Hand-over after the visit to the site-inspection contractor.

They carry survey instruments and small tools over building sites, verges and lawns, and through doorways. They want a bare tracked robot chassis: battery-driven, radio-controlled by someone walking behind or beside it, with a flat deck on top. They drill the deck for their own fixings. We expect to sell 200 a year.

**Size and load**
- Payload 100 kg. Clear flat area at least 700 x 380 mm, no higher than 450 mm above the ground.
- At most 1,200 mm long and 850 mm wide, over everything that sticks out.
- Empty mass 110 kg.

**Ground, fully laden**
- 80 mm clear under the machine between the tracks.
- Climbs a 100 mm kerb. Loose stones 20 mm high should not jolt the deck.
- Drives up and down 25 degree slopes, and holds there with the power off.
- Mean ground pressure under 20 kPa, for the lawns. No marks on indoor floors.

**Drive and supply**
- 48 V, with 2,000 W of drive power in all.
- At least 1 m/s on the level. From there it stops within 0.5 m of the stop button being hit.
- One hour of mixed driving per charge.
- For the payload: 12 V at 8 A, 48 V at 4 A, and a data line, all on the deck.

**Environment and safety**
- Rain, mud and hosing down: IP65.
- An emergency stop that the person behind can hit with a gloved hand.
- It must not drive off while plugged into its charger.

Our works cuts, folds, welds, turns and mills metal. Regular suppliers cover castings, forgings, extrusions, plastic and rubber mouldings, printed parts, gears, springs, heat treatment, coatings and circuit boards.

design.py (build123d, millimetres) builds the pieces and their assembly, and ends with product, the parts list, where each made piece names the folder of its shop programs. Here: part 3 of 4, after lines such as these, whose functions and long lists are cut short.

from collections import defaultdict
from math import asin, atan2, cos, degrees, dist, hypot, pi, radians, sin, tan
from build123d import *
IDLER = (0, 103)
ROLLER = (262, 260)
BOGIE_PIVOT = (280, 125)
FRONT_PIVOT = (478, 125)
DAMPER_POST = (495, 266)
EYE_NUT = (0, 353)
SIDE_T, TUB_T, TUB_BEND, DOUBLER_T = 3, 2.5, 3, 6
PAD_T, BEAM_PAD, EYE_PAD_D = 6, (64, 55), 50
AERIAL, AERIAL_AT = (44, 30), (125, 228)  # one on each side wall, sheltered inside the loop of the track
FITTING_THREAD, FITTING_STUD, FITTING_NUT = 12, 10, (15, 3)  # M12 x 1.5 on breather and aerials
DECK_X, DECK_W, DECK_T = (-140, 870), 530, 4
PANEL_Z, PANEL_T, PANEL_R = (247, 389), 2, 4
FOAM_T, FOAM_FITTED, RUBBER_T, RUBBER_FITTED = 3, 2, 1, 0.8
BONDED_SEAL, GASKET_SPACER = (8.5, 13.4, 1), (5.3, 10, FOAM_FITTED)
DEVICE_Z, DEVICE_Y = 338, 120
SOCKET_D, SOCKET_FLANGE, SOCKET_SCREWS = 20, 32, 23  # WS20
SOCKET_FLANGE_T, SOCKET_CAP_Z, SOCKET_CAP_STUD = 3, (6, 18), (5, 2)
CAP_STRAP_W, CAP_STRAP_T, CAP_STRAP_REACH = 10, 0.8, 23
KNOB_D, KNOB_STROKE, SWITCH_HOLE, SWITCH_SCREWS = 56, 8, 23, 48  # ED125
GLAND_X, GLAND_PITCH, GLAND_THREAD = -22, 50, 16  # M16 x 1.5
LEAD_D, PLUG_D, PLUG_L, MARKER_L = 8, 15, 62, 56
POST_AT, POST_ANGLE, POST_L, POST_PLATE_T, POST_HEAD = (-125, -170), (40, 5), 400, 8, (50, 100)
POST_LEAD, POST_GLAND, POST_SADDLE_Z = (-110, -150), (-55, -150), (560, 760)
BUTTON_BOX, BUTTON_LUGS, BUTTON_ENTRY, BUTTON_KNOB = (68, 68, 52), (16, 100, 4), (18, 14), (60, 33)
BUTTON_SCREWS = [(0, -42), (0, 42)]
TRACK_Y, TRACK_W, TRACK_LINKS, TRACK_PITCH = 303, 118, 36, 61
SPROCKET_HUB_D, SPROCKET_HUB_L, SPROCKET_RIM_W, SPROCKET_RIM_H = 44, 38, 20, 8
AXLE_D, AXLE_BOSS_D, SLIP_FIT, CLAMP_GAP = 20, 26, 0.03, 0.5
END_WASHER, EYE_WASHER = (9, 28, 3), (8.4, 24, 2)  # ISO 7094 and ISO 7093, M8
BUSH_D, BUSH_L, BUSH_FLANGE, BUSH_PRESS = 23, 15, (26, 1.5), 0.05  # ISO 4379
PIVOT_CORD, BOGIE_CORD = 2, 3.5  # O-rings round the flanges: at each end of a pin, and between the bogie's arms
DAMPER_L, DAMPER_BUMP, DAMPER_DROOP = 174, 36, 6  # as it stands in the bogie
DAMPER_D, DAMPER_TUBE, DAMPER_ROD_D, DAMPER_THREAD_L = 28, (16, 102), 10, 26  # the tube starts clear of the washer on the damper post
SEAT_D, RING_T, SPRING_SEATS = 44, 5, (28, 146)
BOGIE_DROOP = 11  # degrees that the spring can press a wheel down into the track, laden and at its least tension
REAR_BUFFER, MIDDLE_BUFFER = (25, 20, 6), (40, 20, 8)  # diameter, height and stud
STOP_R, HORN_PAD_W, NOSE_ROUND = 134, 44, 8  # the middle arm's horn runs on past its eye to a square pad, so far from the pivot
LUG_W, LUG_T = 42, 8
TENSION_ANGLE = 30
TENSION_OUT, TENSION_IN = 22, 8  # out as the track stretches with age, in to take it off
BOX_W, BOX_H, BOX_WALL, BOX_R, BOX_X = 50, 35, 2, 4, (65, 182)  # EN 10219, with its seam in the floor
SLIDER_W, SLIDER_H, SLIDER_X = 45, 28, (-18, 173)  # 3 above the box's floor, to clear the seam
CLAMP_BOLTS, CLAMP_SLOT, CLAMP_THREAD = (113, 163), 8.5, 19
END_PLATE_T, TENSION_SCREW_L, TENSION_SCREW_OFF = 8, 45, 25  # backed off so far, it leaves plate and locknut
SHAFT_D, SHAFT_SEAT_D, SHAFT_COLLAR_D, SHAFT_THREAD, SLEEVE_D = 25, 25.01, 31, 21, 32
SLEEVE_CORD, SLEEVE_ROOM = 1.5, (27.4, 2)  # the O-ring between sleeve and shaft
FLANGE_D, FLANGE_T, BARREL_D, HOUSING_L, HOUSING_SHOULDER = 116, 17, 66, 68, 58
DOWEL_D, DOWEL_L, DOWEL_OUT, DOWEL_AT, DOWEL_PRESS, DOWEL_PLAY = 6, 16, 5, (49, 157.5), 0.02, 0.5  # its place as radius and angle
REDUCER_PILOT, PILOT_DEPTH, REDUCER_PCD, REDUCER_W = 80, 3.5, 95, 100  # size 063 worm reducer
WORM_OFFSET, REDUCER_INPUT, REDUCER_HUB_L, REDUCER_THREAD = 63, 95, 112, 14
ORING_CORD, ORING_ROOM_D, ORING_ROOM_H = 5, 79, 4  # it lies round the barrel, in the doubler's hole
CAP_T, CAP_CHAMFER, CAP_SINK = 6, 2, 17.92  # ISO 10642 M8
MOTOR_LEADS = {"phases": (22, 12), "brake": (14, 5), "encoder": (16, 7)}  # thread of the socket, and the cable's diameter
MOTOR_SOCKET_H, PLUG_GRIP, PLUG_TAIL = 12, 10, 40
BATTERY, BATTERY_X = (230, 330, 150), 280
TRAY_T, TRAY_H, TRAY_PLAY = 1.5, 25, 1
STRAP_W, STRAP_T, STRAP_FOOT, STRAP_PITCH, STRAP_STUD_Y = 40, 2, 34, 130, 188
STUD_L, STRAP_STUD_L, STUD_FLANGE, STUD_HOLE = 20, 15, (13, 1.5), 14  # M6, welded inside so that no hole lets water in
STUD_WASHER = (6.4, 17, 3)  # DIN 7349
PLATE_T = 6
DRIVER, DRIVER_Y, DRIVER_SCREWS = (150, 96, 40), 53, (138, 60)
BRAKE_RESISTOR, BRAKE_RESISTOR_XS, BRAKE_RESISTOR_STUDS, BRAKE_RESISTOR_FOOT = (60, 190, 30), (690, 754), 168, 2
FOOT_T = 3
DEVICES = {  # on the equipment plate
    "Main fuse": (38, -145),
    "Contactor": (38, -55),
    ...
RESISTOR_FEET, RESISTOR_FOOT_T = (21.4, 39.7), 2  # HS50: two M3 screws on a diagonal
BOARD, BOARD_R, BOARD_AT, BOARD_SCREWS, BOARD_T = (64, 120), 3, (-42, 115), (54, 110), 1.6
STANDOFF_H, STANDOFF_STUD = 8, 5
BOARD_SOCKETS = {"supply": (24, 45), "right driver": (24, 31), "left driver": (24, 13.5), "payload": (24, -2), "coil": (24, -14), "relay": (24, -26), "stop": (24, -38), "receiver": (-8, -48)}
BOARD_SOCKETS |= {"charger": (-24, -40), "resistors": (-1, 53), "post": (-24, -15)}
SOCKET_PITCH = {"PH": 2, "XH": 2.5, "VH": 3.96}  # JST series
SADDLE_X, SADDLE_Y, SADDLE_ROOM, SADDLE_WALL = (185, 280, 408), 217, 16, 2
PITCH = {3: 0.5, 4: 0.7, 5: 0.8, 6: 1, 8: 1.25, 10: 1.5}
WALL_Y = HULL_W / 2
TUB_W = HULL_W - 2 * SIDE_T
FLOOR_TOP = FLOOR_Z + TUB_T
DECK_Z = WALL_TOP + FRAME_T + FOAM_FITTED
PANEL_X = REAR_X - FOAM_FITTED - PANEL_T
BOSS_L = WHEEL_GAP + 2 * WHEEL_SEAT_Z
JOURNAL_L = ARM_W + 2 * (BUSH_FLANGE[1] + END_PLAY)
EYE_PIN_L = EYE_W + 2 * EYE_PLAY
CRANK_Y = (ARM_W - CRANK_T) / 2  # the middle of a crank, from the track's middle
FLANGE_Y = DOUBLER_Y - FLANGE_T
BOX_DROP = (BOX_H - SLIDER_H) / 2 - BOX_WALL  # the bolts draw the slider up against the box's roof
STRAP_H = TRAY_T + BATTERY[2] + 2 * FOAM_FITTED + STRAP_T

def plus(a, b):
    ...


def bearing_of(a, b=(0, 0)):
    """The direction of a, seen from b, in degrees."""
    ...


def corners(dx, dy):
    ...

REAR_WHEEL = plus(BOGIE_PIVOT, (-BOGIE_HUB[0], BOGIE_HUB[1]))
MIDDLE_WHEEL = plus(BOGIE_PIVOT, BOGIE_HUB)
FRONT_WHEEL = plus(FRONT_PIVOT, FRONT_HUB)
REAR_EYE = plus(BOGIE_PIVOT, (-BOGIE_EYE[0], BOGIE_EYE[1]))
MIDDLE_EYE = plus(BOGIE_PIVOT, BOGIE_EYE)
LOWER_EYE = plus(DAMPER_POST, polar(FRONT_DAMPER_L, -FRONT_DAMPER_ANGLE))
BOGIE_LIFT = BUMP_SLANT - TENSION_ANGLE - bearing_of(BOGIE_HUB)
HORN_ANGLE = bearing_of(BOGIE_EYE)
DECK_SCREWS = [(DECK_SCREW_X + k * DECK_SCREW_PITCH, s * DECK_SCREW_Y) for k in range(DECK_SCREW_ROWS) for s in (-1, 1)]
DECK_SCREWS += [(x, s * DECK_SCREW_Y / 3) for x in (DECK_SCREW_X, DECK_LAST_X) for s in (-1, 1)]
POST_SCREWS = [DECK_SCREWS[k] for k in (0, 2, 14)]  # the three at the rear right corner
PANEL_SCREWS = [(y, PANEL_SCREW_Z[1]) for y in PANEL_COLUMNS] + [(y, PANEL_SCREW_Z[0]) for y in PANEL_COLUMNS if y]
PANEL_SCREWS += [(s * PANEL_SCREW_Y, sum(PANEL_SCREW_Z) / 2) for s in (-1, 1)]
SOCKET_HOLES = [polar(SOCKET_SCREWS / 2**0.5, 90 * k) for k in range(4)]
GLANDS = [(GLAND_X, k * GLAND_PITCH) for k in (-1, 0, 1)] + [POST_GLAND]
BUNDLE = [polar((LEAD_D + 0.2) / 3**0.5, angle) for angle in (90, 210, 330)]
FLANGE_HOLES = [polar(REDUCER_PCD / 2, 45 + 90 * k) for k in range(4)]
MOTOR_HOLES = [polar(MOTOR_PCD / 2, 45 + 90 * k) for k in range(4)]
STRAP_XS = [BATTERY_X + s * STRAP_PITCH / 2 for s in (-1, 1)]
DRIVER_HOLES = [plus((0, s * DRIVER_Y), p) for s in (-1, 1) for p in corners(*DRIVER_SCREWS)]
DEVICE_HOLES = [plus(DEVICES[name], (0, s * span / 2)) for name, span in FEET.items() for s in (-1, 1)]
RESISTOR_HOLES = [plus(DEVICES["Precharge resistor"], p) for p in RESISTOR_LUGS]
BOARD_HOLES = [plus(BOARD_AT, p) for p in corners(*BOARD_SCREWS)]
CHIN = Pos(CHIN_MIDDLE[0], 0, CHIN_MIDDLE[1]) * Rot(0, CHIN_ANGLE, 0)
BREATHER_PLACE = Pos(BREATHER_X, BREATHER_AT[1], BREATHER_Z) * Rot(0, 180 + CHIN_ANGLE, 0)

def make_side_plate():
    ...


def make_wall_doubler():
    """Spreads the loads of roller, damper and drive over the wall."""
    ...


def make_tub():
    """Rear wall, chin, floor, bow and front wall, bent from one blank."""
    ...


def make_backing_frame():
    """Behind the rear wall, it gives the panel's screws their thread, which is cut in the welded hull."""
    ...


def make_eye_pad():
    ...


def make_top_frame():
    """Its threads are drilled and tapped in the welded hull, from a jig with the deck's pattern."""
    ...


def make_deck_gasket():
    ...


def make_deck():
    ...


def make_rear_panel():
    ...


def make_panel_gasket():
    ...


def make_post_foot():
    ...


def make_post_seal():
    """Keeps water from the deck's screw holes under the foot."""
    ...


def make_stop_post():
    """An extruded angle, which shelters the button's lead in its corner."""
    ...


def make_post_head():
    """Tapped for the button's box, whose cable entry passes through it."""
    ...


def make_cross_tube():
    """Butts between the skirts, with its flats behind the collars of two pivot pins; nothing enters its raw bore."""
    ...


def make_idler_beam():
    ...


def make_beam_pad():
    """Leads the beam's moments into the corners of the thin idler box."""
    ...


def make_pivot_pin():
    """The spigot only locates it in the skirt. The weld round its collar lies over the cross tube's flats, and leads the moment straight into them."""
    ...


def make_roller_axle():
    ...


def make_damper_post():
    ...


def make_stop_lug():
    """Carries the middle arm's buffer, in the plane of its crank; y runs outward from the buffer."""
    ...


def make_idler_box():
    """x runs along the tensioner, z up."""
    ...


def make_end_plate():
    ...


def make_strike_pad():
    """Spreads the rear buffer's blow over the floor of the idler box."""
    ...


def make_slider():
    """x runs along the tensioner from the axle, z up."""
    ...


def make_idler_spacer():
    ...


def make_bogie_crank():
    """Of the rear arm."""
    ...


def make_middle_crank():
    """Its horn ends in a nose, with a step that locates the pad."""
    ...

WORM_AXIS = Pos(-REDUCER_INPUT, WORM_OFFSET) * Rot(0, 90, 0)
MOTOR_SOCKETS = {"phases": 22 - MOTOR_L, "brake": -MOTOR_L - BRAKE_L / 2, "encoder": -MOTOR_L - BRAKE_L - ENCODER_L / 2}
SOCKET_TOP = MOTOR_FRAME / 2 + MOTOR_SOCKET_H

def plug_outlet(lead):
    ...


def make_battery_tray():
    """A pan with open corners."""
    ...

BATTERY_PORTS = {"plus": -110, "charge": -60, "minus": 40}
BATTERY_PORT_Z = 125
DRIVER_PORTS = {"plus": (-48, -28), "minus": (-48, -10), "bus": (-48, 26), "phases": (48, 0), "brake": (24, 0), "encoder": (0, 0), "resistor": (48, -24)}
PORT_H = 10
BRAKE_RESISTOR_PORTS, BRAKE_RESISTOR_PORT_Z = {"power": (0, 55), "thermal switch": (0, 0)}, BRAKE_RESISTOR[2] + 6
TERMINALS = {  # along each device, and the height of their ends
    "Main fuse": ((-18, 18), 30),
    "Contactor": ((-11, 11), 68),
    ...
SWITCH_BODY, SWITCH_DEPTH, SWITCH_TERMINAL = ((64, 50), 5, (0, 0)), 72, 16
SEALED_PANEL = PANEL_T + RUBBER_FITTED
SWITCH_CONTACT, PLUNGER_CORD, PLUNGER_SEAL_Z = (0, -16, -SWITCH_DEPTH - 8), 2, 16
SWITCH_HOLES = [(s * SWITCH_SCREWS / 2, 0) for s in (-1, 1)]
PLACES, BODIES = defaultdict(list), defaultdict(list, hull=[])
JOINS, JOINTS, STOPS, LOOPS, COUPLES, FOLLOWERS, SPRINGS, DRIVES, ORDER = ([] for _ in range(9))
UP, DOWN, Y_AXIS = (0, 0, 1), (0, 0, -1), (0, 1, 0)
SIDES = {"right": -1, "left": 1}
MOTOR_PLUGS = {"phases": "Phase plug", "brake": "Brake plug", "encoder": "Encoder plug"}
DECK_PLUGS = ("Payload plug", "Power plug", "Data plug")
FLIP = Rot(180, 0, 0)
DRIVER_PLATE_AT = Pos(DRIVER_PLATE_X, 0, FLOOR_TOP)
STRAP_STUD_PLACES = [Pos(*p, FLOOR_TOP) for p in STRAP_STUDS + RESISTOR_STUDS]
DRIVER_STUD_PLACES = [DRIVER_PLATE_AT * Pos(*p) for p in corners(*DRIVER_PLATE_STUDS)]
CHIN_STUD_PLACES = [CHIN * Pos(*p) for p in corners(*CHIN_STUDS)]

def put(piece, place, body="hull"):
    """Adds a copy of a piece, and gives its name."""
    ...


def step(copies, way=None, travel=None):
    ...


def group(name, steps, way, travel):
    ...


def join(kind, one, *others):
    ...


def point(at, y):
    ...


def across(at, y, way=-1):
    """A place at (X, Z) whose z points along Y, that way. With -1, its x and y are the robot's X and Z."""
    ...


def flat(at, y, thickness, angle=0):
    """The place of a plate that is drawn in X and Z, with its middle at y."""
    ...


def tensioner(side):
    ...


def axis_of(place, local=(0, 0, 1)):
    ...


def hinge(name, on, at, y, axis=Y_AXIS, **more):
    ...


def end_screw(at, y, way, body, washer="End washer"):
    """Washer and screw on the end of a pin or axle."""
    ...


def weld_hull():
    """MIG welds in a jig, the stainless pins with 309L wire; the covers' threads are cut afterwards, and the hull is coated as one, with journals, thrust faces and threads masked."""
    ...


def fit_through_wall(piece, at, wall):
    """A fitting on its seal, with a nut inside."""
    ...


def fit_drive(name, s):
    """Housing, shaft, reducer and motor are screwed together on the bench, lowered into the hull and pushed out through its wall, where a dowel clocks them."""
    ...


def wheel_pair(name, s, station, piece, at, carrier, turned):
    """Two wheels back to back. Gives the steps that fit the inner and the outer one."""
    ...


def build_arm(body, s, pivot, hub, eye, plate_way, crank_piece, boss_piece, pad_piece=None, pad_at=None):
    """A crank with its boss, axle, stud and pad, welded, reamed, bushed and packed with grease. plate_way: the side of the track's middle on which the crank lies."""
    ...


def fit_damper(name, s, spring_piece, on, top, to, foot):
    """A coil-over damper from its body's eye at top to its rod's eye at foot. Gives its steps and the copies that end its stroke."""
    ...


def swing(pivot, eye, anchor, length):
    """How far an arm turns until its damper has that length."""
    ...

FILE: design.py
def fit_running_gear(name, s, hull, turning):
    y, out, inward = s * TRACK_Y, (0, s, 0), (0, -s, 0)
    rear, middle, front, slide, screw = (f"{name} {part}" for part in ("rear arm", "middle arm", "front arm", "tensioner", "tension screw"))
    lift = round(BOGIE_LIFT, 2)
    bogie_range = [-BOGIE_DROOP, lift]
    front_range = [swing(FRONT_PIVOT, LOWER_EYE, DAMPER_POST, DAMPER_L + stroke) for stroke in (DAMPER_DROOP, -DAMPER_BUMP)]
    # The ground holds each arm against its spring. The bogie rocks as a whole: as one arm rises, the other sinks until the taut track bears it.
    # With the track off it can hang to -26 degrees, where the damper is fully out and the other arm is on its buffer; all is clear that far
    hinge(rear, "hull", BOGIE_PIVOT, y, Y_AXIS, range=bogie_range, after={middle: lift}, holds_by="load")
    hinge(middle, "hull", BOGIE_PIVOT, y, (0, -1, 0), range=bogie_range, after={rear: lift}, holds_by="load")
    hinge(front, "hull", FRONT_PIVOT, y, (0, -1, 0), range=front_range, holds_by="load")

    ORDER.append(step(middle_buffer := put("Middle buffer", hull["lug_at"] * FLIP), axis_of(hull["lug_at"], DOWN), 10))

    # Top roller
    roller_pair = wheel_pair(name, s, "top roller", "Road wheel", ROLLER, "hull", 25)
    ORDER.extend(roller_pair[0] + [step(put("Roller spacer", flat(ROLLER, y, BOSS_L)), out, 110)])

    # Bogie: two bell cranks on one pin, with the level damper between their horns
    seat_at = Pos(point(REAR_WHEEL, y)) * Rot(0, -TENSION_ANGLE - BOGIE_LIFT, 0) * Rot(0, 0, 90 - 90 * s) * Pos(0, 0, AXLE_BOSS_D / 2)
    _, rear_steps = build_arm(rear, s, BOGIE_PIVOT, REAR_WHEEL, REAR_EYE, s, "Bogie crank", "Bogie boss", "Buffer seat", seat_at)
    rear_steps.append(step(rear_buffer := put("Rear buffer", seat_at * Pos(0, 0, LUG_T), rear), axis_of(seat_at), 8))
    pad_at = Pos(point(BOGIE_PIVOT, y - s * CRANK_Y)) * Rot(0, -HORN_ANGLE, 0) * Pos(STOP_R, 0, 0)
    (horn_pad,), middle_steps = build_arm(middle, s, BOGIE_PIVOT, MIDDLE_WHEEL, MIDDLE_EYE, -s, "Middle crank", "Bogie boss", "Horn pad", pad_at)
    middle_steps.append(step(put("Bogie seal", across(BOGIE_PIVOT, y), middle), out, 10))
    damper_steps, _ = fit_damper(f"{name} bogie damper", s, "Bogie spring", rear, REAR_EYE, middle, MIDDLE_EYE)
    rear_pair = wheel_pair(name, s, "rear wheel", "Road wheel", REAR_WHEEL, rear, 55)
    middle_pair = wheel_pair(name, s, "middle wheel", "Road wheel", MIDDLE_WHEEL, middle, 40)
    steps = middle_steps + group(f"{name} bogie damper", damper_steps, out, 25) + end_screw(MIDDLE_EYE, y + s * EYE_PIN_L / 2, s, middle, "Eye washer")
    steps += group(rear, rear_steps, out, 90) + end_screw(REAR_EYE, y - s * EYE_PIN_L / 2, -s, rear, "Eye washer") + rear_pair[0] + middle_pair[0]
    fit = group(f"{name} bogie", steps, out, 140)
    fit[-1]["turn"] = {"at": point(BOGIE_PIVOT, y), "axis": Y_AXIS, "angle": -6}  # tail down, to pass under the strike pad
    ORDER.extend(fit + end_screw(BOGIE_PIVOT, y + s * JOURNAL_L / 2, s, "hull", "Pivot washer"))

    # Front arm. Its spring keeps 840 N in the track empty, 630 N laden, and 230 N on the slack side in a laden stop down 20 degrees.
    # The cords' 7 mm of stretch follow the arm to 7 degrees of lift; at full bump the loop is 6 mm loose, and it takes 34 to ride over the teeth
    _, front_steps = build_arm(front, s, FRONT_PIVOT, FRONT_WHEEL, LOWER_EYE, -s, "Front crank", "Front boss")
    damper_steps, steep = fit_damper(f"{name} front damper", s, "Front spring", "hull", DAMPER_POST, front, LOWER_EYE)
    front_pair = wheel_pair(name, s, "front wheel", "Idler wheel", FRONT_WHEEL, front, 10)
    ORDER.extend(group(front, front_steps + front_pair[0], out, 140) + end_screw(FRONT_PIVOT, y + s * JOURNAL_L / 2, s, "hull", "Pivot washer"))
    ORDER.extend(group(f"{name} front damper", damper_steps, out, 80) + end_screw(DAMPER_POST, y + s * EYE_PIN_L / 2, s, "hull"))
    ORDER.extend(end_screw(LOWER_EYE, y + s * EYE_PIN_L / 2, s, front, "Eye washer"))
    ends = (rear, lift, [rear_buffer, hull["strike"]]), (middle, lift, [horn_pad, middle_buffer]), (front, front_range[0], steep[:2]), (front, front_range[1], steep[:3:2])
    STOPS.extend({"joint": joint, "at": limit, "between": pair} for joint, limit, pair in ends)

    # Tensioner: the screw pushes the slider out, and two bolts clamp it
    at = tensioner(s)
    outward, forward, above = axis_of(at, (-1, 0, 0)), axis_of(at, (1, 0, 0)), axis_of(at)
    slider = put("Slider", at, slide)
    spacers = [put("Idler spacer", across(IDLER, y + way * SLIDER_W / 2, way), slide) for way in (-s, s)]
    idler_pair = wheel_pair(name, s, "idler", "Idler wheel", IDLER, slide, 70)
    grub = put("Set screw", at * Pos(SLIDER_X[0], 0, 0) * Rot(0, -90, 0), slide)
    steps = [step(slider), step(put("Idler axle", across(IDLER, y), slide), out, 110), step(grub, outward, 12), step(spacers[0], inward, 40), step(spacers[1], out, 40), *idler_pair[0]]
    roof = BOX_H / 2 - BOX_DROP
    washers = [put("End washer", at * Pos(x, 0, roof), slide) for x in CLAMP_BOLTS]
    bolts = [put("Clamp bolt", at * Pos(x, 0, roof + END_WASHER[2]), slide) for x in CLAMP_BOLTS]
    pusher = put("Tension screw", at * Pos(SLIDER_X[1] + TENSION_SCREW_L, 0, -BOX_DROP) * Rot(0, 90, 0), screw)
    locknut = put("Locknut", at * Pos(BOX_X[1] + END_PLATE_T, 0, -BOX_DROP) * Rot(0, 90, 0))
    ORDER.extend(group(slide, steps, outward, 120) + [step(washers, above, 10), step(bolts, above, 25)])
    ORDER.extend(group(screw, [step(pusher), step(locknut, outward, 30)], forward, 20))
    turns = [round(360 * mm / PITCH[10]) for mm in (-TENSION_SCREW_OFF, TENSION_OUT)]
    JOINTS.append({"name": screw, "type": "screw", "on": "hull", "moves": screw, "at": tuple((at * Pos(BOX_X[1], 0, -BOX_DROP)).position), "axis": outward, "pitch": PITCH[10], "range": turns, "comes_out": True})
    JOINTS.append({"name": slide, "type": "slide", "on": "hull", "moves": slide, "at": point(IDLER, y), "axis": outward, "range": [-TENSION_IN, TENSION_OUT], "holds_by": [washers[0], hull["box"]]})
    STOPS.extend({"joint": slide, "at": limit, "between": [bolts[0], hull["box"]]} for limit in (-TENSION_IN, TENSION_OUT))
    FOLLOWERS.append({"joint": slide, "between": [slider, pusher], "toward": -1})  # the track's pull keeps it on the screw

    # The track slides on with the sprocket in it; then the outer wheels follow.
    drive = f"{name} sprocket"
    track, sprocket = put("Track", across((0, 0), y)), put("Sprocket", turning * Pos(0, 0, TRACK_Y - FLANGE_Y), drive)
    cap_at = turning * Pos(0, 0, TRACK_Y - FLANGE_Y + SPROCKET_HUB_L / 2)
    ORDER.extend(group(f"{name} track", [step(sprocket), step(track, (1, 0, 0), 60)], out, 130))
    ORDER.extend([step(put("Shaft cap", cap_at, drive), out, 10), step(put("Cap screw", cap_at * Pos(0, 0, CAP_T), drive), out, 30)])
    ORDER.extend(idler_pair[1] + rear_pair[1] + middle_pair[1] + front_pair[1] + roller_pair[1])


EQUIPMENT = CHIN * Pos(0, 0, PLATE_T)
BOARD_PLACE = EQUIPMENT * Pos(*BOARD_AT, STANDOFF_H)
BATTERY_AT = Pos(BATTERY_X, 0, FLOOR_TOP + TRAY_T + FOAM_FITTED)
PANEL = Plane((PANEL_X, 0, 0), x_dir=(0, -1, 0), z_dir=(-1, 0, 0)).location
SWITCH_AT = PANEL * Pos(0, DEVICE_Z)
BUTTON_AT = Pos(*POST_LEAD, DECK_Z + DECK_T + RUBBER_FITTED + 2 * POST_PLATE_T + POST_L)  # on the stop post's head
SOCKET_AT, GAUGE_AT = PANEL * Pos(DEVICE_Y, DEVICE_Z, RUBBER_FITTED), PANEL * Pos(-DEVICE_Y, DEVICE_Z)
AERIAL_PLACES = {s: across(AERIAL_AT, s * WALL_Y, s) for s in SIDES.values()}
DRIVER_AT = {s: DRIVER_PLATE_AT * Pos(0, s * DRIVER_Y, PLATE_T) for s in SIDES.values()}
BRAKE_RESISTOR_AT = {s: Pos(x, 0, FLOOR_TOP) * Rot(0, 0, 90 - 90 * s) for x, s in zip(BRAKE_RESISTOR_XS, SIDES.values())}

# The deck's three leads arch over to the right, pass a marker sleeve and a tie, and end along the rear edge.
MARKER_AT = Plane((-84, -46, 436), x_dir=(-1, -1, 0), z_dir=(-1, 1, -0.75)).location
TIE_AT = Plane((-122, 72, DECK_Z + DECK_T + 7.7), x_dir=(-1, 0, 0), z_dir=Y_AXIS).location
PLUGS = [Pos(x, y, DECK_Z + DECK_T + PLUG_D / 2) * Rot(0, 0, -turn) * Rot(-90, 0, 0) for x, y, turn in ((-112, 150, 8), (-97, 118, 28), (-130, 126, 0))]


def nuts_on(studs, grip):
    for piece, z in (("Stud washer", grip), ("Stud nut", grip + STUD_WASHER[2])):
        ORDER.append(step([put(piece, at * Pos(0, 0, z)) for at in studs], axis_of(studs[0]), STUD_L))


def plug_place(side, motor_at, lead):
    """A motor's plug, turned toward its port on the driver."""
    socket, target = (motor_at * Pos(0, SOCKET_TOP, MOTOR_SOCKETS[lead])).position, (DRIVER_AT[side] * Pos(DRIVER_PORTS[lead])).position
    return Pos(socket) * Rot(0, 0, bearing_of(tuple(target), tuple(socket)))

def fit_electrics():
    fit_through_wall("Breather", BREATHER_PLACE, TUB_T)

    normal = axis_of(CHIN)
    plate = put("Driver plate", DRIVER_PLATE_AT)
    drivers = [put("Driver", at) for at in DRIVER_AT.values()]
    screws = [put("Device screw", DRIVER_PLATE_AT * Pos(*p, PLATE_T + FOOT_T)) for p in DRIVER_HOLES]
    ORDER.extend(group("drivers", [step(plate), step(drivers, UP, 20), step(screws, UP, 15)], UP, 260))
    nuts_on(DRIVER_STUD_PLACES, PLATE_T)
    ORDER.append(step([put("Brake resistor", at) for at in BRAKE_RESISTOR_AT.values()], UP, 260))
    ORDER.append(step([put(MOTOR_PLUGS[lead], plug_place(s, DRIVE_PLACES[name][1], lead)) for name, s in SIDES.items() for lead in MOTOR_LEADS], UP, 15))

    steps = [step(put("Equipment plate", CHIN)), step([put(piece, EQUIPMENT * Pos(x, y)) for piece, (x, y) in DEVICES.items()], normal, 20)]
    steps += [step([put("Device screw", EQUIPMENT * Pos(*p, FOOT_T)) for p in DEVICE_HOLES], normal, 15)]
    steps += [step([put("Small screw", EQUIPMENT * Pos(*p, RESISTOR_FOOT_T)) for p in RESISTOR_HOLES], normal, 20)]
    steps += [step([put("Standoff", EQUIPMENT * Pos(*p)) for p in BOARD_HOLES], normal, 10), step(put("Control board", BOARD_PLACE), normal, 10)]
    steps += [step([put("Small screw", BOARD_PLACE * Pos(*p, BOARD_T)) for p in corners(*BOARD_SCREWS)], normal, 10)]
    ORDER.extend([{"group": "equipment", "steps": steps}, {"put": ["@equipment"], "path": [tuple(50 * v for v in normal), (0, 0, 220)]}])
    nuts_on(CHIN_STUD_PLACES, PLATE_T)

    saddles = [put("Wire saddle", Pos(x, s * SADDLE_Y, FLOOR_TOP)) for x in SADDLE_X for s in SIDES.values()]
    join("glue", "Tub-1", *saddles)
    ORDER.extend({"put": saddles[k::2], "path": [(0, -s * 25, 0), (0, 0, 260)]} for k, s in enumerate(SIDES.values()))

    ORDER.append(step(under := [put("Battery pad", Pos(x, 0, FLOOR_TOP + TRAY_T)) for x in STRAP_XS], UP, 260))
    join("glue", "Battery tray-1", *under)
    ORDER.append(step(put("Battery", BATTERY_AT), UP, 260))
    for k, x in enumerate(STRAP_XS):
        strap = put("Battery strap", Pos(x, 0, FLOOR_TOP))
        pad = put("Battery pad", Pos(x, 0, FLOOR_TOP + STRAP_H - STRAP_T - FOAM_T))
        join("glue", strap, pad)
        ORDER.extend(group(f"strap {k + 1}", [step(strap), step(pad, DOWN, 170)], UP, 260))
    nuts_on(STRAP_STUD_PLACES, STRAP_T)


def close_hull():
    behind, ahead = (-1, 0, 0), (1, 0, 0)
    for s in SIDES.values():
        ORDER.append({"put": [put("Eye bolt", across(EYE_NUT, s * (TUB_W / 2 - PAD_T), -s))], "path": [(0, -s * 45, 0), (0, 0, 70)]})
        ORDER.append(step(put("Bonded seal", across(EYE_NUT, s * WALL_Y, s)), (0, s, 0), 15))
        ORDER.append(step(put("Eye nut", across(EYE_NUT, s * (WALL_Y + BONDED_SEAL[2]), s) * Rot(0, 0, 90)), (0, s, 0), 15))

    panel, gauge = put("Rear panel", PANEL * Pos(0, 0, -PANEL_T)), put("Gauge", GAUGE_AT)
    # The knob is screwed on last, from outside; it is drawn in one with the switch's plunger, whose detent holds it in or out
    switch = [put("Stop switch", SWITCH_AT), put("Stop knob", SWITCH_AT, "stop knob")]
    JOINTS.append({"name": "stop knob", "type": "slide", "on": "hull", "moves": "stop knob", "at": tuple(SWITCH_AT.position), "axis": ahead, "range": [0, KNOB_STROKE], "holds_by": switch})
    plunger_seal, sealant = put("Plunger seal", SWITCH_AT * Pos(0, 0, PLUNGER_SEAL_Z)), put("Gauge seal", GAUGE_AT)
    join("snap", gauge, panel)
    join("glue", sealant, gauge, panel)
    steps = [step(panel), step(put("Switch seal", SWITCH_AT * Pos(0, 0, -PANEL_T - RUBBER_T)), ahead, 10), step([switch[0], plunger_seal], ahead, 30)]
    steps += [step([put("Cover screw", SWITCH_AT * Pos(*p)) for p in SWITCH_HOLES], behind, 15), step(switch[1], behind, 55)]
    steps += [step(gauge, behind, 30), {"put": [sealant], "in_place": "poured"}, step(put("Socket seal", SOCKET_AT * Pos(0, 0, -RUBBER_FITTED)), behind, 10)]
    steps += [step(put("Charging socket", SOCKET_AT), behind, 30), step([put("Socket cap", SOCKET_AT * Pos(0, 0, SOCKET_CAP_Z[0])), put("Cap strap", SOCKET_AT)], behind, 12)]
    steps += [step([put("Socket screw", SOCKET_AT * Pos(*p, SOCKET_FLANGE_T + CAP_STRAP_T * (p == SOCKET_HOLES[1]))) for p in SOCKET_HOLES], behind, 11)]
    steps += [step([put("Socket nut", SOCKET_AT * Pos(*p, -SEALED_PANEL) * FLIP) for p in SOCKET_HOLES], ahead, 10)]
    ORDER.append(step(gasket := put("Panel gasket", PANEL * Pos(0, 0, -PANEL_T - FOAM_FITTED)), behind, 10))
    join("glue", gasket, "Tub-1")
    ORDER.append(step([put("Gasket spacer", PANEL * Pos(*p, -PANEL_T - FOAM_FITTED)) for p in PANEL_SCREWS], behind, 10))
    ORDER.extend(group("panel", steps, behind, 100) + [step([put("Cover screw", PANEL * Pos(*p)) for p in PANEL_SCREWS], behind, 15)])

    top = DECK_Z + DECK_T
    ORDER.append(step(gasket := put("Deck gasket", Pos(0, 0, DECK_Z - FOAM_FITTED)), UP, 10))
    join("glue", gasket, "Top frame-1")
    ORDER.append(step([put("Gasket spacer", Pos(*p, DECK_Z - FOAM_FITTED)) for p in DECK_SCREWS], UP, 10))
    deck = put("Deck", Pos(0, 0, DECK_Z))
    steps = [step(deck), step([put("Gland seal", Pos(*p, top)) for p in GLANDS], UP, 10)]
    steps += [step([put("Gland", Pos(*p, top + RUBBER_FITTED)) for p in GLANDS], UP, 12), step([put("Gland nut", Pos(*p, DECK_Z - 3)) for p in GLANDS], DOWN, 10)]
    ORDER.extend(group("deck", steps, UP, 30) + [step([put("Cover screw", Pos(*p, top)) for p in DECK_SCREWS if p not in POST_SCREWS], UP, 15)])

    # Stop post: its foot shares three of the deck's screws
    foot_z = top + RUBBER_FITTED
    foot, post = put("Post foot", Pos(0, 0, foot_z)), put("Stop post", Pos(*POST_AT, foot_z + POST_PLATE_T))
    head = put("Post head", BUTTON_AT * Pos(0, 0, -POST_PLATE_T))
    saddles = [put("Wire saddle", Plane((POST_AT[0] + POST_ANGLE[1], POST_LEAD[1], z), x_dir=UP, z_dir=ahead).location) for z in POST_SADDLE_Z]
    box, knob = put("Button box", BUTTON_AT), put("Button knob", BUTTON_AT * Pos(0, 0, BUTTON_BOX[2]))
    join("weld", post, foot, head)
    join("glue", post, *saddles)
    steps = [step(foot), step(post, UP, 20), step(head, UP, 20), step(saddles, ahead, 30), step([box, knob], UP, 30)]
    steps += [step([put("Cover screw", BUTTON_AT * Pos(*p, BUTTON_LUGS[2])) for p in BUTTON_SCREWS], UP, 15)]
    ORDER.append(step(put("Post seal", Pos(0, 0, top)), UP, 10))
    ORDER.extend(group("stop post", steps, UP, 30) + [step([put("Post screw", Pos(*p, foot_z + POST_PLATE_T)) for p in POST_SCREWS], UP, 20)])
    plugs = [put(piece, at) for piece, at in zip(DECK_PLUGS, PLUGS)]
    JOINS.extend([plug, deck, "rests"] for plug in plugs)
    ORDER.append(step([put("Marker sleeve", MARKER_AT), put("Cable tie", TIE_AT), *plugs], UP, 30))


HULL_POINTS = weld_hull()
for aerial_place in AERIAL_PLACES.values():
    fit_through_wall("Aerial", aerial_place, SIDE_T)
DRIVE_PLACES = {name: fit_drive(name, s) for name, s in SIDES.items()}
for side_name, side_way in SIDES.items():
    fit_running_gear(side_name, side_way, HULL_POINTS[side_name], DRIVE_PLACES[side_name][0])
fit_electrics()
close_hull()

# ---------------------------------------------------------------- wiring


def port(place, at, straight, way=UP):
    """Where a cable leaves a terminal, and the corner at the end of its first straight run."""
    start = (place * Pos(at)).position
    return [start, start + Vector(axis_of(place, way)).normalized() * straight]


def terminal(name, k, straight, aside=0):
    """On a device of the equipment plate. Cables that share a stud lie aside from its middle."""
    (x, y), (places, height) = DEVICES[name], TERMINALS[name]
    return port(EQUIPMENT, (x + aside, y + places[k], height), straight)


def on_board(name, straight, aside=(0, 0)):
    return port(BOARD_PLACE, (*plus(BOARD_SOCKETS[name], aside), BOARD_T), straight)


def on_battery(name, straight, aside=0):
    return port(BATTERY_AT, (-BATTERY[0] / 2 - 12, BATTERY_PORTS[name] + aside, BATTERY_PORT_Z), straight, (-1, 0, 0))


def on_switch(k, straight):
    return port(SWITCH_AT, ((-SWITCH_TERMINAL, SWITCH_TERMINAL)[k], 0, -SWITCH_DEPTH - 12), straight, DOWN)


def on_contactor(at, straight):
    """Out of its side that looks up the chin."""
    return port(EQUIPMENT * Pos(DEVICES["Contactor"]), at, straight, (-1, 0, 0))


def on_driver(side, name, straight):
    return port(DRIVER_AT[side], (*DRIVER_PORTS[name], DRIVER[2] + PORT_H), straight)


def on_resistor(side, name, straight):
    return port(BRAKE_RESISTOR_AT[side], (*BRAKE_RESISTOR_PORTS[name], BRAKE_RESISTOR_PORT_Z), straight)


def along_wall(side, lane, x0, x1):
    """Through the wire saddles, in one of four lanes."""
    dy, dz = corners(SADDLE_ROOM / 2 - 1, SADDLE_ROOM / 2 - 1)[lane]
    return [(x, side * (SADDLE_Y + dy), FLOOR_TOP + SADDLE_WALL + SADDLE_ROOM / 2 + dz) for x in (x0, x1)]


def cable(d, colour, start, end, *via, bend=3.5):
    """Straight runs between corners, with bends of so many diameters' radius, or as wide as the runs allow."""
    line = [Vector(p) for p in (*start, *via, *end[::-1])]
    ways = [(b - a).normalized() for a, b in zip(line, line[1:])]
    points = [(line[0], ways[0])]
    turns = [0, *(tan(radians(a.get_angle(b) / 2)) for a, b in zip(ways, ways[1:])), 0]
    widest = [(dist(a, b) - 0.5) / (s + t + 1e-9) for a, b, s, t in zip(line, line[1:], turns, turns[1:])]
    for k, (corner, before, after) in enumerate(zip(line[1:], ways, ways[1:])):
        setback = min(bend * d, *widest[k : k + 2]) * turns[k + 1]
        points += [(corner - before * setback, before), (corner + after * setback, after)] if setback > 0.1 else []
    points.append((line[-1], ways[-1]))
    return {"d": d, "finish": f"{colour} plastic", "through": [["hull", [round(v, 2) for v in p], [round(v, 4) for v in way]] for p, way in points]}


def driver_leads(side, plus_lane, minus_lane, turn_x):
    """48 V along the right wall, RS-485 along the left."""
    name = "right driver" if side < 0 else "left driver"
    leads = []
    for d, colour, start, pole, wall, lane, x in (
        (6.5, "red", terminal("Contactor", 0, 30 + 4 * side, -3.3 * side), "plus", -1, plus_lane, turn_x),
        (6.5, "black", terminal("Bus bar", 0, 32 + 4 * side, -3.3 * side), "minus", -1, minus_lane, turn_x - 8),
        (5, "grey", on_board(name, 40 + 4 * side), "bus", 1, 2 - side, 455 + 5 * side),
    ):
        end, run = on_driver(side, pole, 28 if wall < 0 else 40), along_wall(wall, lane, SADDLE_X[0], x)
        drop = (136 + 8 * (lane % 2) - 16 * (lane // 2), start[1].Y + wall * 17, start[1].Z - 10)
        leads.append(cable(d, colour, start, end, drop, (drop[0], *run[0][1:]), run[1], (x, run[1][1] - wall * 50, end[1].Z), (x, end[1].Y, end[1].Z)))
    return leads


def motor_leads(side, motor_at):
    leads = [cable(5, "white", on_driver(side, "resistor", 24), on_resistor(side, "power", 44))]
    for (lead, (_, d)), colour in zip(MOTOR_LEADS.items(), ("orange", "grey", "green")):
        outlet = (plug_place(side, motor_at, lead) * Pos(plug_outlet(lead))).position
        leads.append(cable(d, colour, [outlet], on_driver(side, lead, outlet.Z - on_driver(side, lead, 0)[0].Z)))
    return leads


def thermal_lead(name, straight, lane, drop_y, turn_x):
    """The stop loop, out along the left wall, under the RS-485 leads, to a braking resistor's thermal switch and back. Both leads end in one plug."""
    start, end = on_board("resistors", straight, (-SIDES[name] * SOCKET_PITCH["XH"], 0)), on_resistor(SIDES[name], "thermal switch", 24)
    run = along_wall(1, lane, SADDLE_X[0] - 20, turn_x)
    drop = [(122, drop_y, z) for z in (212, run[0][2])]
    return cable(3.5, "yellow", start, end, *drop, *run, (turn_x, run[1][1] - 50, end[1].Z), (turn_x, end[1].Y + 25, end[1].Z))


def on_aerial(side, straight):
    return port(AERIAL_PLACES[side], (0, 0, RUBBER_FITTED - FITTING_STUD), straight, DOWN)


def deck_lead(k, colour, source, arch, *inside):
    """From inside, up through gland k, and over to its plug. arch: where it leans over, its crown, and where it heads for the sleeve."""
    gland, lane = GLANDS[k], BUNDLE[k]
    spot = lambda place, z: (place * Pos(*lane, z)).position
    rise, crown, lead_in = arch
    outside = [(*gland, DECK_Z - 39), (*gland, DECK_Z - 6), (*gland, DECK_Z + 28), (*gland, rise), crown, spot(MARKER_AT, -lead_in)]
    outside += [spot(MARKER_AT, z) for z in (-MARKER_L / 2, MARKER_L / 2, MARKER_L / 2 + 20)] + [spot(TIE_AT, z) for z in (-52, -3, 3, 12)]
    return cable(LEAD_D, colour, source, port(PLUGS[k], (0, 0, 0), 10, DOWN), *inside, *outside, bend=10)


# Rails
#   48 V, 25 Ah battery, 100 A and 200 A peak; 80 A fuse, 10 mm2: through the stop switch, which cuts everything below it. All loads take 68 A, 128 A peak
#   48 V drive rail, 2 x 30 A, 2 x 60 A peak, 10 mm2: through the contactor, which the board holds in
#   48 V auxiliary rail, 5 A fuse, 1.5 mm2: control converter, gauge, and the resistor and relay that precharge the drivers
#   48 V payload rail, 10 A fuse, 1.5 mm2: 5 A to the deck, and the payload's own converter, 12 V 10 A to the deck
#   58.4 V, 10 A from the charger: socket, 15 A fuse, 2.5 mm2, the battery's charging port
#   12 V, 2 A from the control converter: control board (1.1 A fuse)
#   12 V stop loop, 0.5 A, from the board through the stop switch's auxiliary contact, the post's button and both braking resistors' thermal switches:
#     contactor coil, precharge relay, both drivers' quick-stop inputs
#   5 V, 0.5 A from the board's switching regulator: 0.05 A for the board, 0.2 A for the receiver, whose third core brings its pulses back
# Each motor has three cables to its own driver: phases (4 x 4 mm2), brake, and encoder with the winding's thermistor.
# The board closes the precharge relay for 2 s at most, and the contactor only once both drivers report their voltage.
# Charging: the plug bridges the socket's pilot contacts, which hold the gates of contactor and precharge relay low. With the knob out the gauge
#   reads, but the drives are dead, the brakes closed and the choppers off the charger.
# Slopes: the board reads its tilt sensor, less the tracks' own acceleration, and sets top speed and both drivers' ramps by it: 1.2 m/s and 0.25 g
#   down to 5 degrees, falling evenly to 0.3 m/s and 0.06 g at 20. The drivers start with the gentlest, and keep it without a reading.
#   A laden stop then asks 0.43 of the weight on the ground at most, and the tail lifts at 0.55. The board neither drives nor turns into more than
#   20 degrees nose down: slopes to 30 are climbed forward and descended in reverse.
# Stopping: either knob drops contactor and quick-stop inputs together. Each driver runs down its ramp on the energy of the motion, into its resistor,
#   and closes its brake at rest: 0.3 m from top speed. When the radio is lost for 0.3 s, the board runs down the same ramp with the contactor in.
#   A brake closes without power: its 90 N m at the sprocket hold the laden chassis on 30 degrees, nose uphill.
# Each driver's chopper switches its 5 ohm resistor in at 62 V: 770 W, against 330 W a side in the hardest laden stop,
#   and 80 W on a long descent with a full battery.
# Radio: an aerial stands out of each side wall. Both look astern, and one to each side, through the rubber and nylon of the running gear.
# The board commands both drivers over one RS-485 pair, and takes the payload's commands on a second, which bears 60 V and has a TVS array at its socket.
# No two sockets of the board share series and pin count, save the drivers', whose pins are alike.
# Heat: laden on the level the drives lose 150 W, 17 K through the hull's skin. On long climbs the drivers cut back by the motors' thermistors,
#   and the board from 50 C of hull air.
# Each deck lead has a loop inside, so that the deck can be lifted and its plugs pulled.
CABLES = [
    cable(6.5, "red", on_battery("plus", 35), terminal("Main fuse", 0, 45)),
    cable(6.5, "red", terminal("Main fuse", 1, 100), on_switch(1, 70)),
    cable(6.5, "red", on_switch(0, 110), terminal("Contactor", 1, 62, 2.2)),
    cable(6.5, "black", on_battery("minus", 40), terminal("Bus bar", 1, 62)),
    cable(3.5, "red", port(SOCKET_AT, (3, 0, -18), 60, DOWN), terminal("Charge fuse", 0, 95)),
    cable(3.5, "red", terminal("Charge fuse", 1, 85), on_battery("charge", 30, -4), (110, -130, 305)),
    cable(3.5, "black", port(SOCKET_AT, (-3, 0, -18), 200, DOWN), on_battery("charge", 40, 4)),
    cable(3.5, "red", terminal("Contactor", 1, 30, -3.6), terminal("Payload fuse", 0, 60, 1.8)),
    cable(3.5, "red", terminal("Payload fuse", 0, 24, -1.8), terminal("Auxiliary fuse", 0, 30)),
    cable(3, "red", terminal("Auxiliary fuse", 1, 14, -1.6), terminal("Precharge resistor", 0, 26)),
    cable(3, "red", terminal("Precharge resistor", 1, 36), terminal("Precharge relay", 0, 16)),
    cable(3, "red", terminal("Precharge relay", 1, 30), on_contactor((-5.5, TERMINALS["Contactor"][0][0], 63), 16)),
    cable(3, "red", terminal("Auxiliary fuse", 1, 50, 1.6), terminal("Control converter", 0, 50, 2)),
    cable(3, "black", terminal("Control converter", 1, 20, 2), terminal("Bus bar", 2, 16)),
    cable(3, "red", terminal("Payload fuse", 1, 58), terminal("Converter", 1, 52)),
    cable(3, "black", terminal("Converter", 0, 20), terminal("Bus bar", 3, 30)),
    cable(4, "yellow", terminal("Control converter", 2, 18), on_board("supply", 60)),
    cable(2, "red", terminal("Control converter", 0, 76, -2), port(GAUGE_AT, (2, 0, -24), 30, DOWN)),
    cable(2, "black", terminal("Control converter", 1, 76, -2), port(GAUGE_AT, (-2, 0, -24), 45, DOWN)),
    cable(3.5, "grey", on_board("coil", 92), on_contactor((-32, 0, 17), 26)),
    cable(3.5, "grey", on_board("relay", 44), terminal("Precharge relay", 2, 20)),
    cable(3.5, "yellow", on_board("stop", 58), port(SWITCH_AT, SWITCH_CONTACT, 20, DOWN)),
    *(cable(1.5, colour, on_board("receiver", 28 + 3 * k, (0, SOCKET_PITCH["PH"] * k)), terminal("Receiver", 2, 16 + 3 * k, 2.5 * k)) for k, colour in ((-1, "red"), (0, "black"), (1, "white"))),
    cable(3, "black", terminal("Receiver", 0, 84), on_aerial(-1, 40)),
    cable(3, "black", terminal("Receiver", 1, 50), on_aerial(1, 40)),
    cable(3.5, "yellow", on_board("charger", 50), port(SOCKET_AT, (0, -5, -18), 22, DOWN), (-66, 30, 292), (-66, -90, 292)),
    thermal_lead("right", 40, 0, 180, 640),
    thermal_lead("left", 48, 2, 192, 660),
    *driver_leads(-1, 2, 3, 463),
    *driver_leads(1, 0, 1, 446),
    *(lead for name, s in SIDES.items() for lead in motor_leads(s, DRIVE_PLACES[name][1])),
    # To the stop post: over the stop switch, up through its own gland and along the post
    cable(LEAD_D, "yellow", on_board("post", 40), port(BUTTON_AT, (0, 0, -BUTTON_ENTRY[1]), 20, DOWN), (POST_GLAND[0], 60, 382), *((*POST_GLAND, z) for z in (DECK_Z - 39, DECK_Z - 6, 450)), (*POST_LEAD, 505)),
    deck_lead(0, "red", terminal("Converter", 3, 98), (453, (25, -103, 445), 112), (330, 163, 308), (330, -50, 350)),
    deck_lead(1, "black", terminal("Converter", 2, 118), (441, (-19, -44, 482), 63), (295, 145, 322), (295, 0, 356)),
    deck_lead(2, "black", on_board("payload", 115), (488, (-4, -90, 453), 46), (260, 120, 322), (260, 50, 356)),
]

# ---------------------------------------------------------------- pieces

BEIGE, BLACK, NYLON, ZINC = "#ddd6bd paint", "black paint", "#1c1d20 plastic", "zinc steel"
S235, S355, STAINLESS, ALUMINIUM = "mild steel S235", "structural steel S355", "stainless steel 304", "aluminium 6061-T6"


def thread(d, start, end, male=False, pitch=None):
    """A thread; a number stands for a point on the z axis."""
    start, end = ((0, 0, p) if isinstance(p, (int, float)) else p for p in (start, end))
    return {"male": male, "d": d, "pitch": pitch or PITCH[d], "from": start, "to": end}


def socket_thread(lead):
    return thread(MOTOR_LEADS[lead][0], *((0, y, MOTOR_SOCKETS[lead]) for y in (SOCKET_TOP, SOCKET_TOP - PLUG_GRIP - 1)), True, 1)


def plug_thread(lead):
    return thread(MOTOR_LEADS[lead][0], -PLUG_GRIP, 0, pitch=1)


def made(folder, material, finish, **more):
    return {"folder": folder, "material": material, "finish": finish, **more}


def bought(name, finish, material, grams, *threads, **more):
    return {"bought": name, "finish": finish, "material": material, "grams": grams, **({"threads": threads} if threads else {}), **more}


MOTOR = "brushless servo motor 48 V 1000 W 3000 rpm, with winding thermistor, 3 N m spring-applied brake and 1024-line encoder"
REDUCER = "worm gearbox reducer NMRV063 30:1, hollow output 25"
DAMPER = f"oil damper for a coil spring, 180 between bushed eyes, stroke 42, {DAMPER_TUBE[0]} from eye to tube"
SWITCH = "sealed emergency disconnect switch, ED125 size, 80 V 125 A, IP65, with auxiliary contact, push off, pull on"
HUB_BEARING = "double-row angular contact ball bearing 3004-2RS, 20 x 42 x 16"
SOCKET_CAP = "screw cap for a WS20 socket, with its retaining strap"
BUTTON = "latching emergency stop button, 60 across, with an opening contact, in a sealed box with two lugs and a cable gland in its base, IP66"
LOCKED, SEALED = "with locking patch", "with an O-ring under the head"
PIECES = {
    "Tub": made("tub", S235, BEIGE),
    "Side plate": made("side_plate", S235, BEIGE),
    "Wall doubler": made("wall_doubler", S355, BEIGE),
    "Backing frame": made("backing_frame", S235, BEIGE),
    "Eye pad": made("eye_pad", S355, BEIGE),
    "Top frame": made("top_frame", S355, BEIGE),
    "Cross tube": made("cross_tube", S355, BEIGE),
    "Idler beam": made("idler_beam", S355, BEIGE),
    "Beam pad": made("beam_pad", S355, BEIGE),
    "Pivot pin": made("pivot_pin", STAINLESS, BEIGE),
    "Roller axle": made("roller_axle", S355, BEIGE),
    "Damper post": made("damper_post", STAINLESS, BEIGE),
    "Stop lug": made("stop_lug", S355, BEIGE),
    "Idler box": made("idler_box", S355, BEIGE),
    "End plate": made("end_plate", S235, BEIGE),
    "Strike pad": made("strike_pad", S355, BEIGE),
    "Battery tray": made("battery_tray", S235, BEIGE),
    "Deck": made("deck", "aluminium 5052-H32", BEIGE),
    "Post foot": made("post_foot", ALUMINIUM, BEIGE),
    "Stop post": made("stop_post", ALUMINIUM, BEIGE),
    "Post head": made("post_head", ALUMINIUM, BEIGE),
    "Post seal": made("post_seal", "rubber EPDM", "black rubber"),
    "Rear panel": made("rear_panel", S235, BEIGE),
    "Deck gasket": made("deck_gasket", "foam", "black rubber"),
    "Panel gasket": made("panel_gasket", "foam", "black rubber"),
    "Switch seal": made("switch_seal", "rubber EPDM", "black rubber"),
    "Slider": made("slider", ALUMINIUM, "black anodised aluminium"),
    "Idler spacer": made("idler_spacer", S355, ZINC),
    "Bogie crank": made("bogie_crank", S355, BLACK),
    "Middle crank": made("middle_crank", S355, BLACK),
    "Horn pad": made("horn_pad", S355, BLACK),
    "Front crank": made("front_crank", S355, BLACK),
    "Buffer seat": made("buffer_seat", S355, BLACK),
    "Bogie boss": made("bogie_boss", S355, BLACK),
    "Front boss": made("front_boss", S355, BLACK),
    "Arm axle": made("arm_axle", S355, BLACK),
    "Roller spacer": made("roller_spacer", S355, BLACK),
    "Damper stud": made("damper_stud", STAINLESS, BLACK),
    "Idler axle": made("idler_axle", "steel C45", ZINC),
    "Bogie spring": made("bogie_spring", "spring steel", BLACK),
    "Front spring": made("front_spring", "spring steel", BLACK),
    "Road wheel": made("road_wheel", "PA6-GF30", NYLON),
    "Idler wheel": made("idler_wheel", "PA6-GF30", NYLON),
    "Wheel insert": made("wheel_insert", ALUMINIUM, "black anodised aluminium"),
    "Sprocket": made("sprocket", "alloy steel 42CrMo4", BLACK),
    "Bearing housing": made("bearing_housing", ALUMINIUM, "black anodised aluminium"),
    "Drive shaft": made("drive_shaft", "alloy steel 42CrMo4", "blackened steel"),
    "Seal sleeve": made("seal_sleeve", "stainless steel 420", "stainless steel"),
    "Shaft cap": made("shaft_cap", ALUMINIUM, "black anodised aluminium"),
    "Battery strap": made("battery_strap", S235, ZINC),
    "Battery pad": made("battery_pad", "foam", "black rubber"),
    "Driver plate": made("driver_plate", ALUMINIUM, "aluminium"),
    "Equipment plate": made("equipment_plate", ALUMINIUM, "aluminium"),
    "Control board": made("control_board", "FR4", "green plastic"),
    "Track": bought("endless rubber track belt 118 x 61 x 36 links, with polyester cords that stretch 0.4% at 1 kN", "#3c3b39 rubber", "rubber", 4600),
    "Wheel bearing inner": bought(HUB_BEARING, "steel", "bearing steel 100Cr6", 32),
    "Wheel bearing outer": bought(HUB_BEARING, "black rubber", "bearing steel 100Cr6", 64),
    "Shaft bearing inner": {"bought": "BEARING 6205"},
    "Shaft bearing outer": {"bought": "BEARING 6205"},
    "Wheel circlip": bought("circlip DIN 472 42 x 1.75, phosphated", "blackened steel", "spring steel", 5, flexible=True),
    "Shaft circlip": bought("circlip DIN 472 52 x 2", "blackened steel", "spring steel", 8, flexible=True),
    "Shaft seal": bought("lip seal DIN 3760 32 x 47 x 7 NBR", "black rubber", "rubber NBR", 12),
    "Flange O-ring": {"bought": f"ORING {BARREL_D}x{ORING_CORD}"},
    "Sleeve O-ring": {"bought": f"ORING {SHAFT_D}x{SLEEVE_CORD}"},
    "Pivot seal": {"bought": f"ORING {BUSH_FLANGE[0]}x{PIVOT_CORD}"},
    "Bogie seal": {"bought": f"ORING {BUSH_FLANGE[0]}x{BOGIE_CORD}"},
    "Dowel": {"bought": f"ISO2338 {DOWEL_D}x{DOWEL_L}"},
    "Sprocket key": bought("parallel key DIN 6885 A 8 x 7 x 32", "steel", "steel C45", 13),
    "Reducer key": bought("parallel key DIN 6885 A 8 x 7 x 63", "steel", "steel C45", 27),
    "Bush": bought("flanged plain bearing bush ISO 4379 20 x 23 x 15, oil-filled bronze", "bronze", "sintered bronze", 13),
    "Damper body": bought(DAMPER, BLACK, "aluminium", 150, thread(DAMPER_D, DAMPER_TUBE[0], DAMPER_TUBE[0] + DAMPER_THREAD_L, True, 1.5)),
    "Damper rod": bought(DAMPER, BLACK, "steel", 120),
    "Damper bumper": bought(DAMPER, "black rubber", "rubber", 4),
    "Damper bush": bought(DAMPER, "black plastic", "acetal (POM)", 0.8),
    "Preload ring": bought("slotted round nut M28x1.5", "black anodised aluminium", "aluminium", 11, thread(DAMPER_D, 0, RING_T, pitch=1.5)),
    "Rear buffer": bought("rubber buffer 25 x 20 with M6 stud", "black rubber", "rubber", 19, thread(REAR_BUFFER[2], 0, -REAR_BUFFER[2], True)),
    "Middle buffer": bought("rubber buffer 40 x 20 with M8 stud", "black rubber", "rubber", 50, thread(MIDDLE_BUFFER[2], 0, -MIDDLE_BUFFER[2], True)),
    "Reducer case": bought(
        REDUCER,
        "#5f7fa3 paint",
        "aluminium",
        3700,
        *(thread(8, (*p, s * REDUCER_W / 2), (*p, s * (REDUCER_W / 2 - REDUCER_THREAD))) for p in FLANGE_HOLES for s in (-1, 1)),
        *(thread(6, *(tuple((WORM_AXIS * Pos(*p, z)).position) for z in (0, 12))) for p in MOTOR_HOLES),
    ),
    "Worm wheel": bought(REDUCER, "bronze", "phosphor bronze", 1800),
    "Worm": bought(REDUCER, "steel", "steel", 700),
    "Motor stator": bought(MOTOR, BLACK, "steel", 2200, socket_thread("phases")),
    "Motor rotor": bought(MOTOR, "steel", "steel", 950),
    "Motor brake": bought(MOTOR, "aluminium", "steel", 700, socket_thread("brake")),
    "Motor encoder": bought(MOTOR, "black plastic", "PA6", 150, socket_thread("encoder")),
    "Phase plug": bought("keyed angled motor plug with coupling nut, 4 contacts 40 A, 80 A peak", "nickel", "zinc", 90, plug_thread("phases")),
    "Brake plug": bought("keyed angled plug with coupling nut, 2 contacts", "nickel", "zinc", 25, plug_thread("brake")),
    "Encoder plug": bought("keyed angled plug with coupling nut, 12 contacts", "nickel", "zinc", 35, plug_thread("encoder")),
    "Driver": bought("brushless servo driver 48 V 30 A, 60 A peak, bus to 80 V, RS-485, with brake output, 20 A brake chopper, thermistor input and quick-stop input", "black anodised aluminium", "aluminium", 600),
    "Brake resistor": bought("aluminium-housed braking resistor 5 ohm 200 W, five times that for 5 s, with a thermal switch that opens", "aluminium", "aluminium", 380),
    "Battery": bought("LiFePO4 battery 48 V 25 Ah of power cells, 100 A, 200 A peak, with thermistor, charging port and BMS protection on both ports", "#2a5caa plastic", "ABS", 12500),
    "Main fuse": bought("MIDI fuse 80 A 70 V in its holder", "black plastic", "PA6", 70),
    "Auxiliary fuse": bought("blade fuse 5 A 80 V in its holder", "black plastic", "PA6", 20),
    "Payload fuse": bought("blade fuse 10 A 80 V in its holder", "black plastic", "PA6", 20),
    "Charge fuse": bought("blade fuse 15 A 80 V in its holder", "black plastic", "PA6", 20),
    "Contactor": bought("sealed DC contactor 100 A, coil 12 V 5 W", "black plastic", "PA6", 220),
    "Precharge resistor": bought("aluminium-clad resistor HS50, 47 ohm 50 W", "brass", "aluminium", 32),
    "Precharge relay": bought("relay with a flange, contact 80 V DC 10 A, coil 12 V 0.9 W", "black plastic", "PA6", 35),
    "Bus bar": bought("bus bar 150 A with four studs", "black plastic", "PA6", 90),
    "Converter": bought("DC-DC converter 48 V to 12 V 10 A, short-circuit proof", "aluminium", "aluminium", 280),
    "Control converter": bought("DC-DC converter 48 V to 12 V 2 A, short-circuit proof", "black plastic", "PA6", 45),
    "Receiver": bought("radio control receiver 2.4 GHz 5 V with two aerial inputs and PPM output", "black plastic", "ABS", 25),
    "Stop switch": bought(SWITCH, "black plastic", "PA6", 380, *(thread(5, (*p, -SEALED_PANEL), (*p, -14)) for p in SWITCH_HOLES)),
    "Stop knob": bought(SWITCH, "#e0182d plastic", "ABS", 60),
    "Button box": bought(BUTTON, "#f2c318 plastic", "ABS", 170),
    "Button knob": bought(BUTTON, "#e0182d plastic", "ABS", 40),
    "Plunger seal": bought(SWITCH, "black rubber", "rubber NBR", 0.15),
    "Gauge": bought("potted snap-in battery gauge 48 x 29, 12 to 84 V, IP67", "black plastic", "ABS", 30),
    "Charging socket": bought("flanged socket WS20, 4 female contacts 25 A, IP67", "chrome", "zinc", 40, thread(SOCKET_D, 14, 5, True, 1)),
    "Socket cap": bought(SOCKET_CAP, "chrome", "zinc", 15, thread(SOCKET_D, 0, 8, pitch=1)),
    "Cap strap": bought(SOCKET_CAP, "grey rubber", "rubber EPDM", 0.5),
    "Gauge seal": bought("polyurethane sealant, from the cartridge", "black rubber", "rubber", 5),
    "Socket seal": bought("flat gasket sold with the WS20 socket", "black rubber", "rubber EPDM", 0.8),
    "Gland seal": bought("sealing washer for an M16 gland", "black rubber", "rubber EPDM", 0.12),
    "Bonded seal": bought("bonded seal M8, stainless ring with an NBR lip", "stainless steel", "stainless steel 304", 0.6),
    "Gasket spacer": bought("spacer washer 5.3 x 10 x 2, stainless", "stainless steel", "stainless steel 304", 0.9),
    "Gland": {"bought": "GLAND M16", "finish": "nickel"},
    "Gland nut": bought("gland locknut M16x1.5", "nickel", "brass", 3, thread(GLAND_THREAD, 0, 3, pitch=1.5)),
    "Payload plug": bought("keyed cable plug, 2 female contacts 13 A, IP67", "white plastic", "PA6", 20),
    "Power plug": bought("keyed cable plug, 3 female contacts 13 A, IP67", "white plastic", "PA6", 20),
    "Data plug": bought("keyed cable plug, 4 female contacts, IP67", "white plastic", "PA6", 20),
    "Aerial": bought("through-hole vehicle dome aerial 2.4 GHz with its coaxial lead, M12 stud, IP67, IK10", "black plastic", "ASA", 60, thread(FITTING_THREAD, 0, -FITTING_STUD, True, 1.5)),
    "Breather": bought("membrane vent plug M12x1.5, IP67", "stainless steel", STAINLESS, 12, thread(FITTING_THREAD, 0, -FITTING_STUD, True, 1.5)),
    "Breather seal": bought("sealing washer for an M12 gland", "black rubber", "rubber EPDM", 0.08),
    "Aerial seal": bought("base gasket sold with the dome aerial", "black rubber", "rubber EPDM", 1.7),
    "Fitting nut": bought("gland locknut M12x1.5", "nickel", "brass", 2, thread(FITTING_THREAD, 0, FITTING_NUT[1], pitch=1.5)),
    "Marker sleeve": bought("heat-shrink marker sleeve", "white plastic", "PVC", 3),
    "Cable tie": bought("cable tie 4.8", "black plastic", "PA6", 0.6),
    "Wire saddle": bought("self-adhesive wire saddle", "white plastic", "PA6", 2),
    "Eye nut": bought("three-cornered lifting eye nut M8, stainless", "stainless steel", "stainless steel 304", 35, thread(8, 0, 10)),
    "Standoff": bought("hexagon standoff M3 x 8, male and female", "brass", "brass", 2, thread(3, 0, -STANDOFF_STUD, True), thread(3, STANDOFF_H, STANDOFF_H - 6)),
    "End washer": bought("washer ISO 7094 M8, stainless", "stainless steel", "stainless steel 304", 13),
    "Pivot washer": bought("large washer 8.4 x 30 x 3, stainless", "stainless steel", STAINLESS, 15),
    "Eye washer": bought("washer ISO 7093 M8, black zinc plated", "blackened steel", "steel", 6),
    "End screw": {"bought": f"ISO4762 M8x16 {LOCKED}", "finish": "stainless steel"},
    "Flange screw": {"bought": f"ISO4762 M8x25 {LOCKED}", "finish": ZINC},
    "Reducer screw": {"bought": f"ISO4762 M8x20 {LOCKED}", "finish": ZINC},
    "Motor screw": {"bought": f"ISO4762 M6x20 {LOCKED}"},
    "Cap screw": {"bought": f"ISO10642 M8x25 {LOCKED}", "finish": "blackened steel"},
    "Set screw": {"bought": f"ISO4026 M6x8 {LOCKED}", "finish": "blackened steel"},
    "Clamp bolt": {"bought": f"ISO4017 M8x20 {LOCKED}", "finish": ZINC},
    "Eye bolt": {"bought": f"ISO4017 M8x20 {LOCKED}", "finish": "stainless steel"},
    "Tension screw": {"bought": f"ISO4017 M10x{TENSION_SCREW_L}", "finish": ZINC},
    "Locknut": {"bought": "ISO4035 M10", "finish": ZINC},
    "Cover screw": {"bought": f"ISO7045 M5x12 {LOCKED}, {SEALED}", "finish": "stainless steel"},
    "Post screw": {"bought": f"ISO7045 M5x20 {LOCKED}, {SEALED}", "finish": "stainless steel"},
    "Socket screw": {"bought": f"ISO7045 M3x12 {SEALED}", "finish": "stainless steel"},
    "Socket nut": {"bought": "ISO10511 M3", "finish": "stainless steel"},
    "Device screw": {"bought": f"ISO7045 M4x8 {LOCKED}"},
    "Small screw": {"bought": f"ISO7045 M3x6 {LOCKED}"},
    "Plate stud": bought(f"weld stud M6 x {STUD_L} with large flange, unplated", "steel", S235, 5.5, thread(6, STUD_L, 2.5, True)),
    "Strap stud": bought(f"weld stud M6 x {STRAP_STUD_L} with large flange, unplated", "steel", S235, 4.5, thread(6, STRAP_STUD_L, 2.5, True)),

    "Stud washer": bought("thick washer DIN 7349 M6", ZINC, "steel", 4.6),
    "Stud nut": {"bought": "ISO7040 M6"},
}


def driving(right, left, seconds, **lifts):
    arms = {f"{name} {arm} arm": lifts.get(arm, 0) for name in SIDES for arm in ("front", "middle", "rear")}
    return {"move": {"right sprocket": right, "left sprocket": left, **arms}, "seconds": seconds, "steady": True}


def copies(name, shape):
    return [place * shape for place in PLACES[name]]


if __name__ == "__main__":
    assembly = Compound(
        children=[
            *copies("Tub", make_tub()),  # Tub
            *copies("Side plate", make_side_plate()),  # Side plate
            *copies("Wall doubler", make_wall_doubler()),  # Wall doubler
            *copies("Backing frame", make_backing_frame()),  # Backing frame
            *copies("Eye pad", make_eye_pad()),  # Eye pad
            *copies("Top frame", make_top_frame()),  # Top frame
            *copies("Cross tube", make_cross_tube()),  # Cross tube
            *copies("Idler beam", make_idler_beam()),  # Idler beam
            *copies("Beam pad", make_beam_pad()),  # Beam pad
            *copies("Pivot pin", make_pivot_pin()),  # Pivot pin
            *copies("Roller axle", make_roller_axle()),  # Roller axle
            *copies("Damper post", make_damper_post()),  # Damper post
            *copies("Stop lug", make_stop_lug()),  # Stop lug
            *copies("Idler box", make_idler_box()),  # Idler box
            *copies("End plate", make_end_plate()),  # End plate
            *copies("Strike pad", make_strike_pad()),  # Strike pad
            *copies("Battery tray", make_battery_tray()),  # Battery tray
            *copies("Post foot", make_post_foot()),  # Post foot
            *copies("Stop post", make_stop_post()),  # Stop post
            *copies("Post head", make_post_head()),  # Post head
            *copies("Post seal", make_post_seal()),  # Post seal
            *copies("Deck", make_deck()),  # Deck
            *copies("Rear panel", make_rear_panel()),  # Rear panel
            *copies("Deck gasket", make_deck_gasket()),  # Deck gasket
            *copies("Panel gasket", make_panel_gasket()),  # Panel gasket
            *copies("Slider", make_slider()),  # Slider
            *copies("Idler spacer", make_idler_spacer()),  # Idler spacer
            *copies("Bogie crank", make_bogie_crank()),  # Bogie crank
            *copies("Middle crank", make_middle_crank()),  # Middle crank
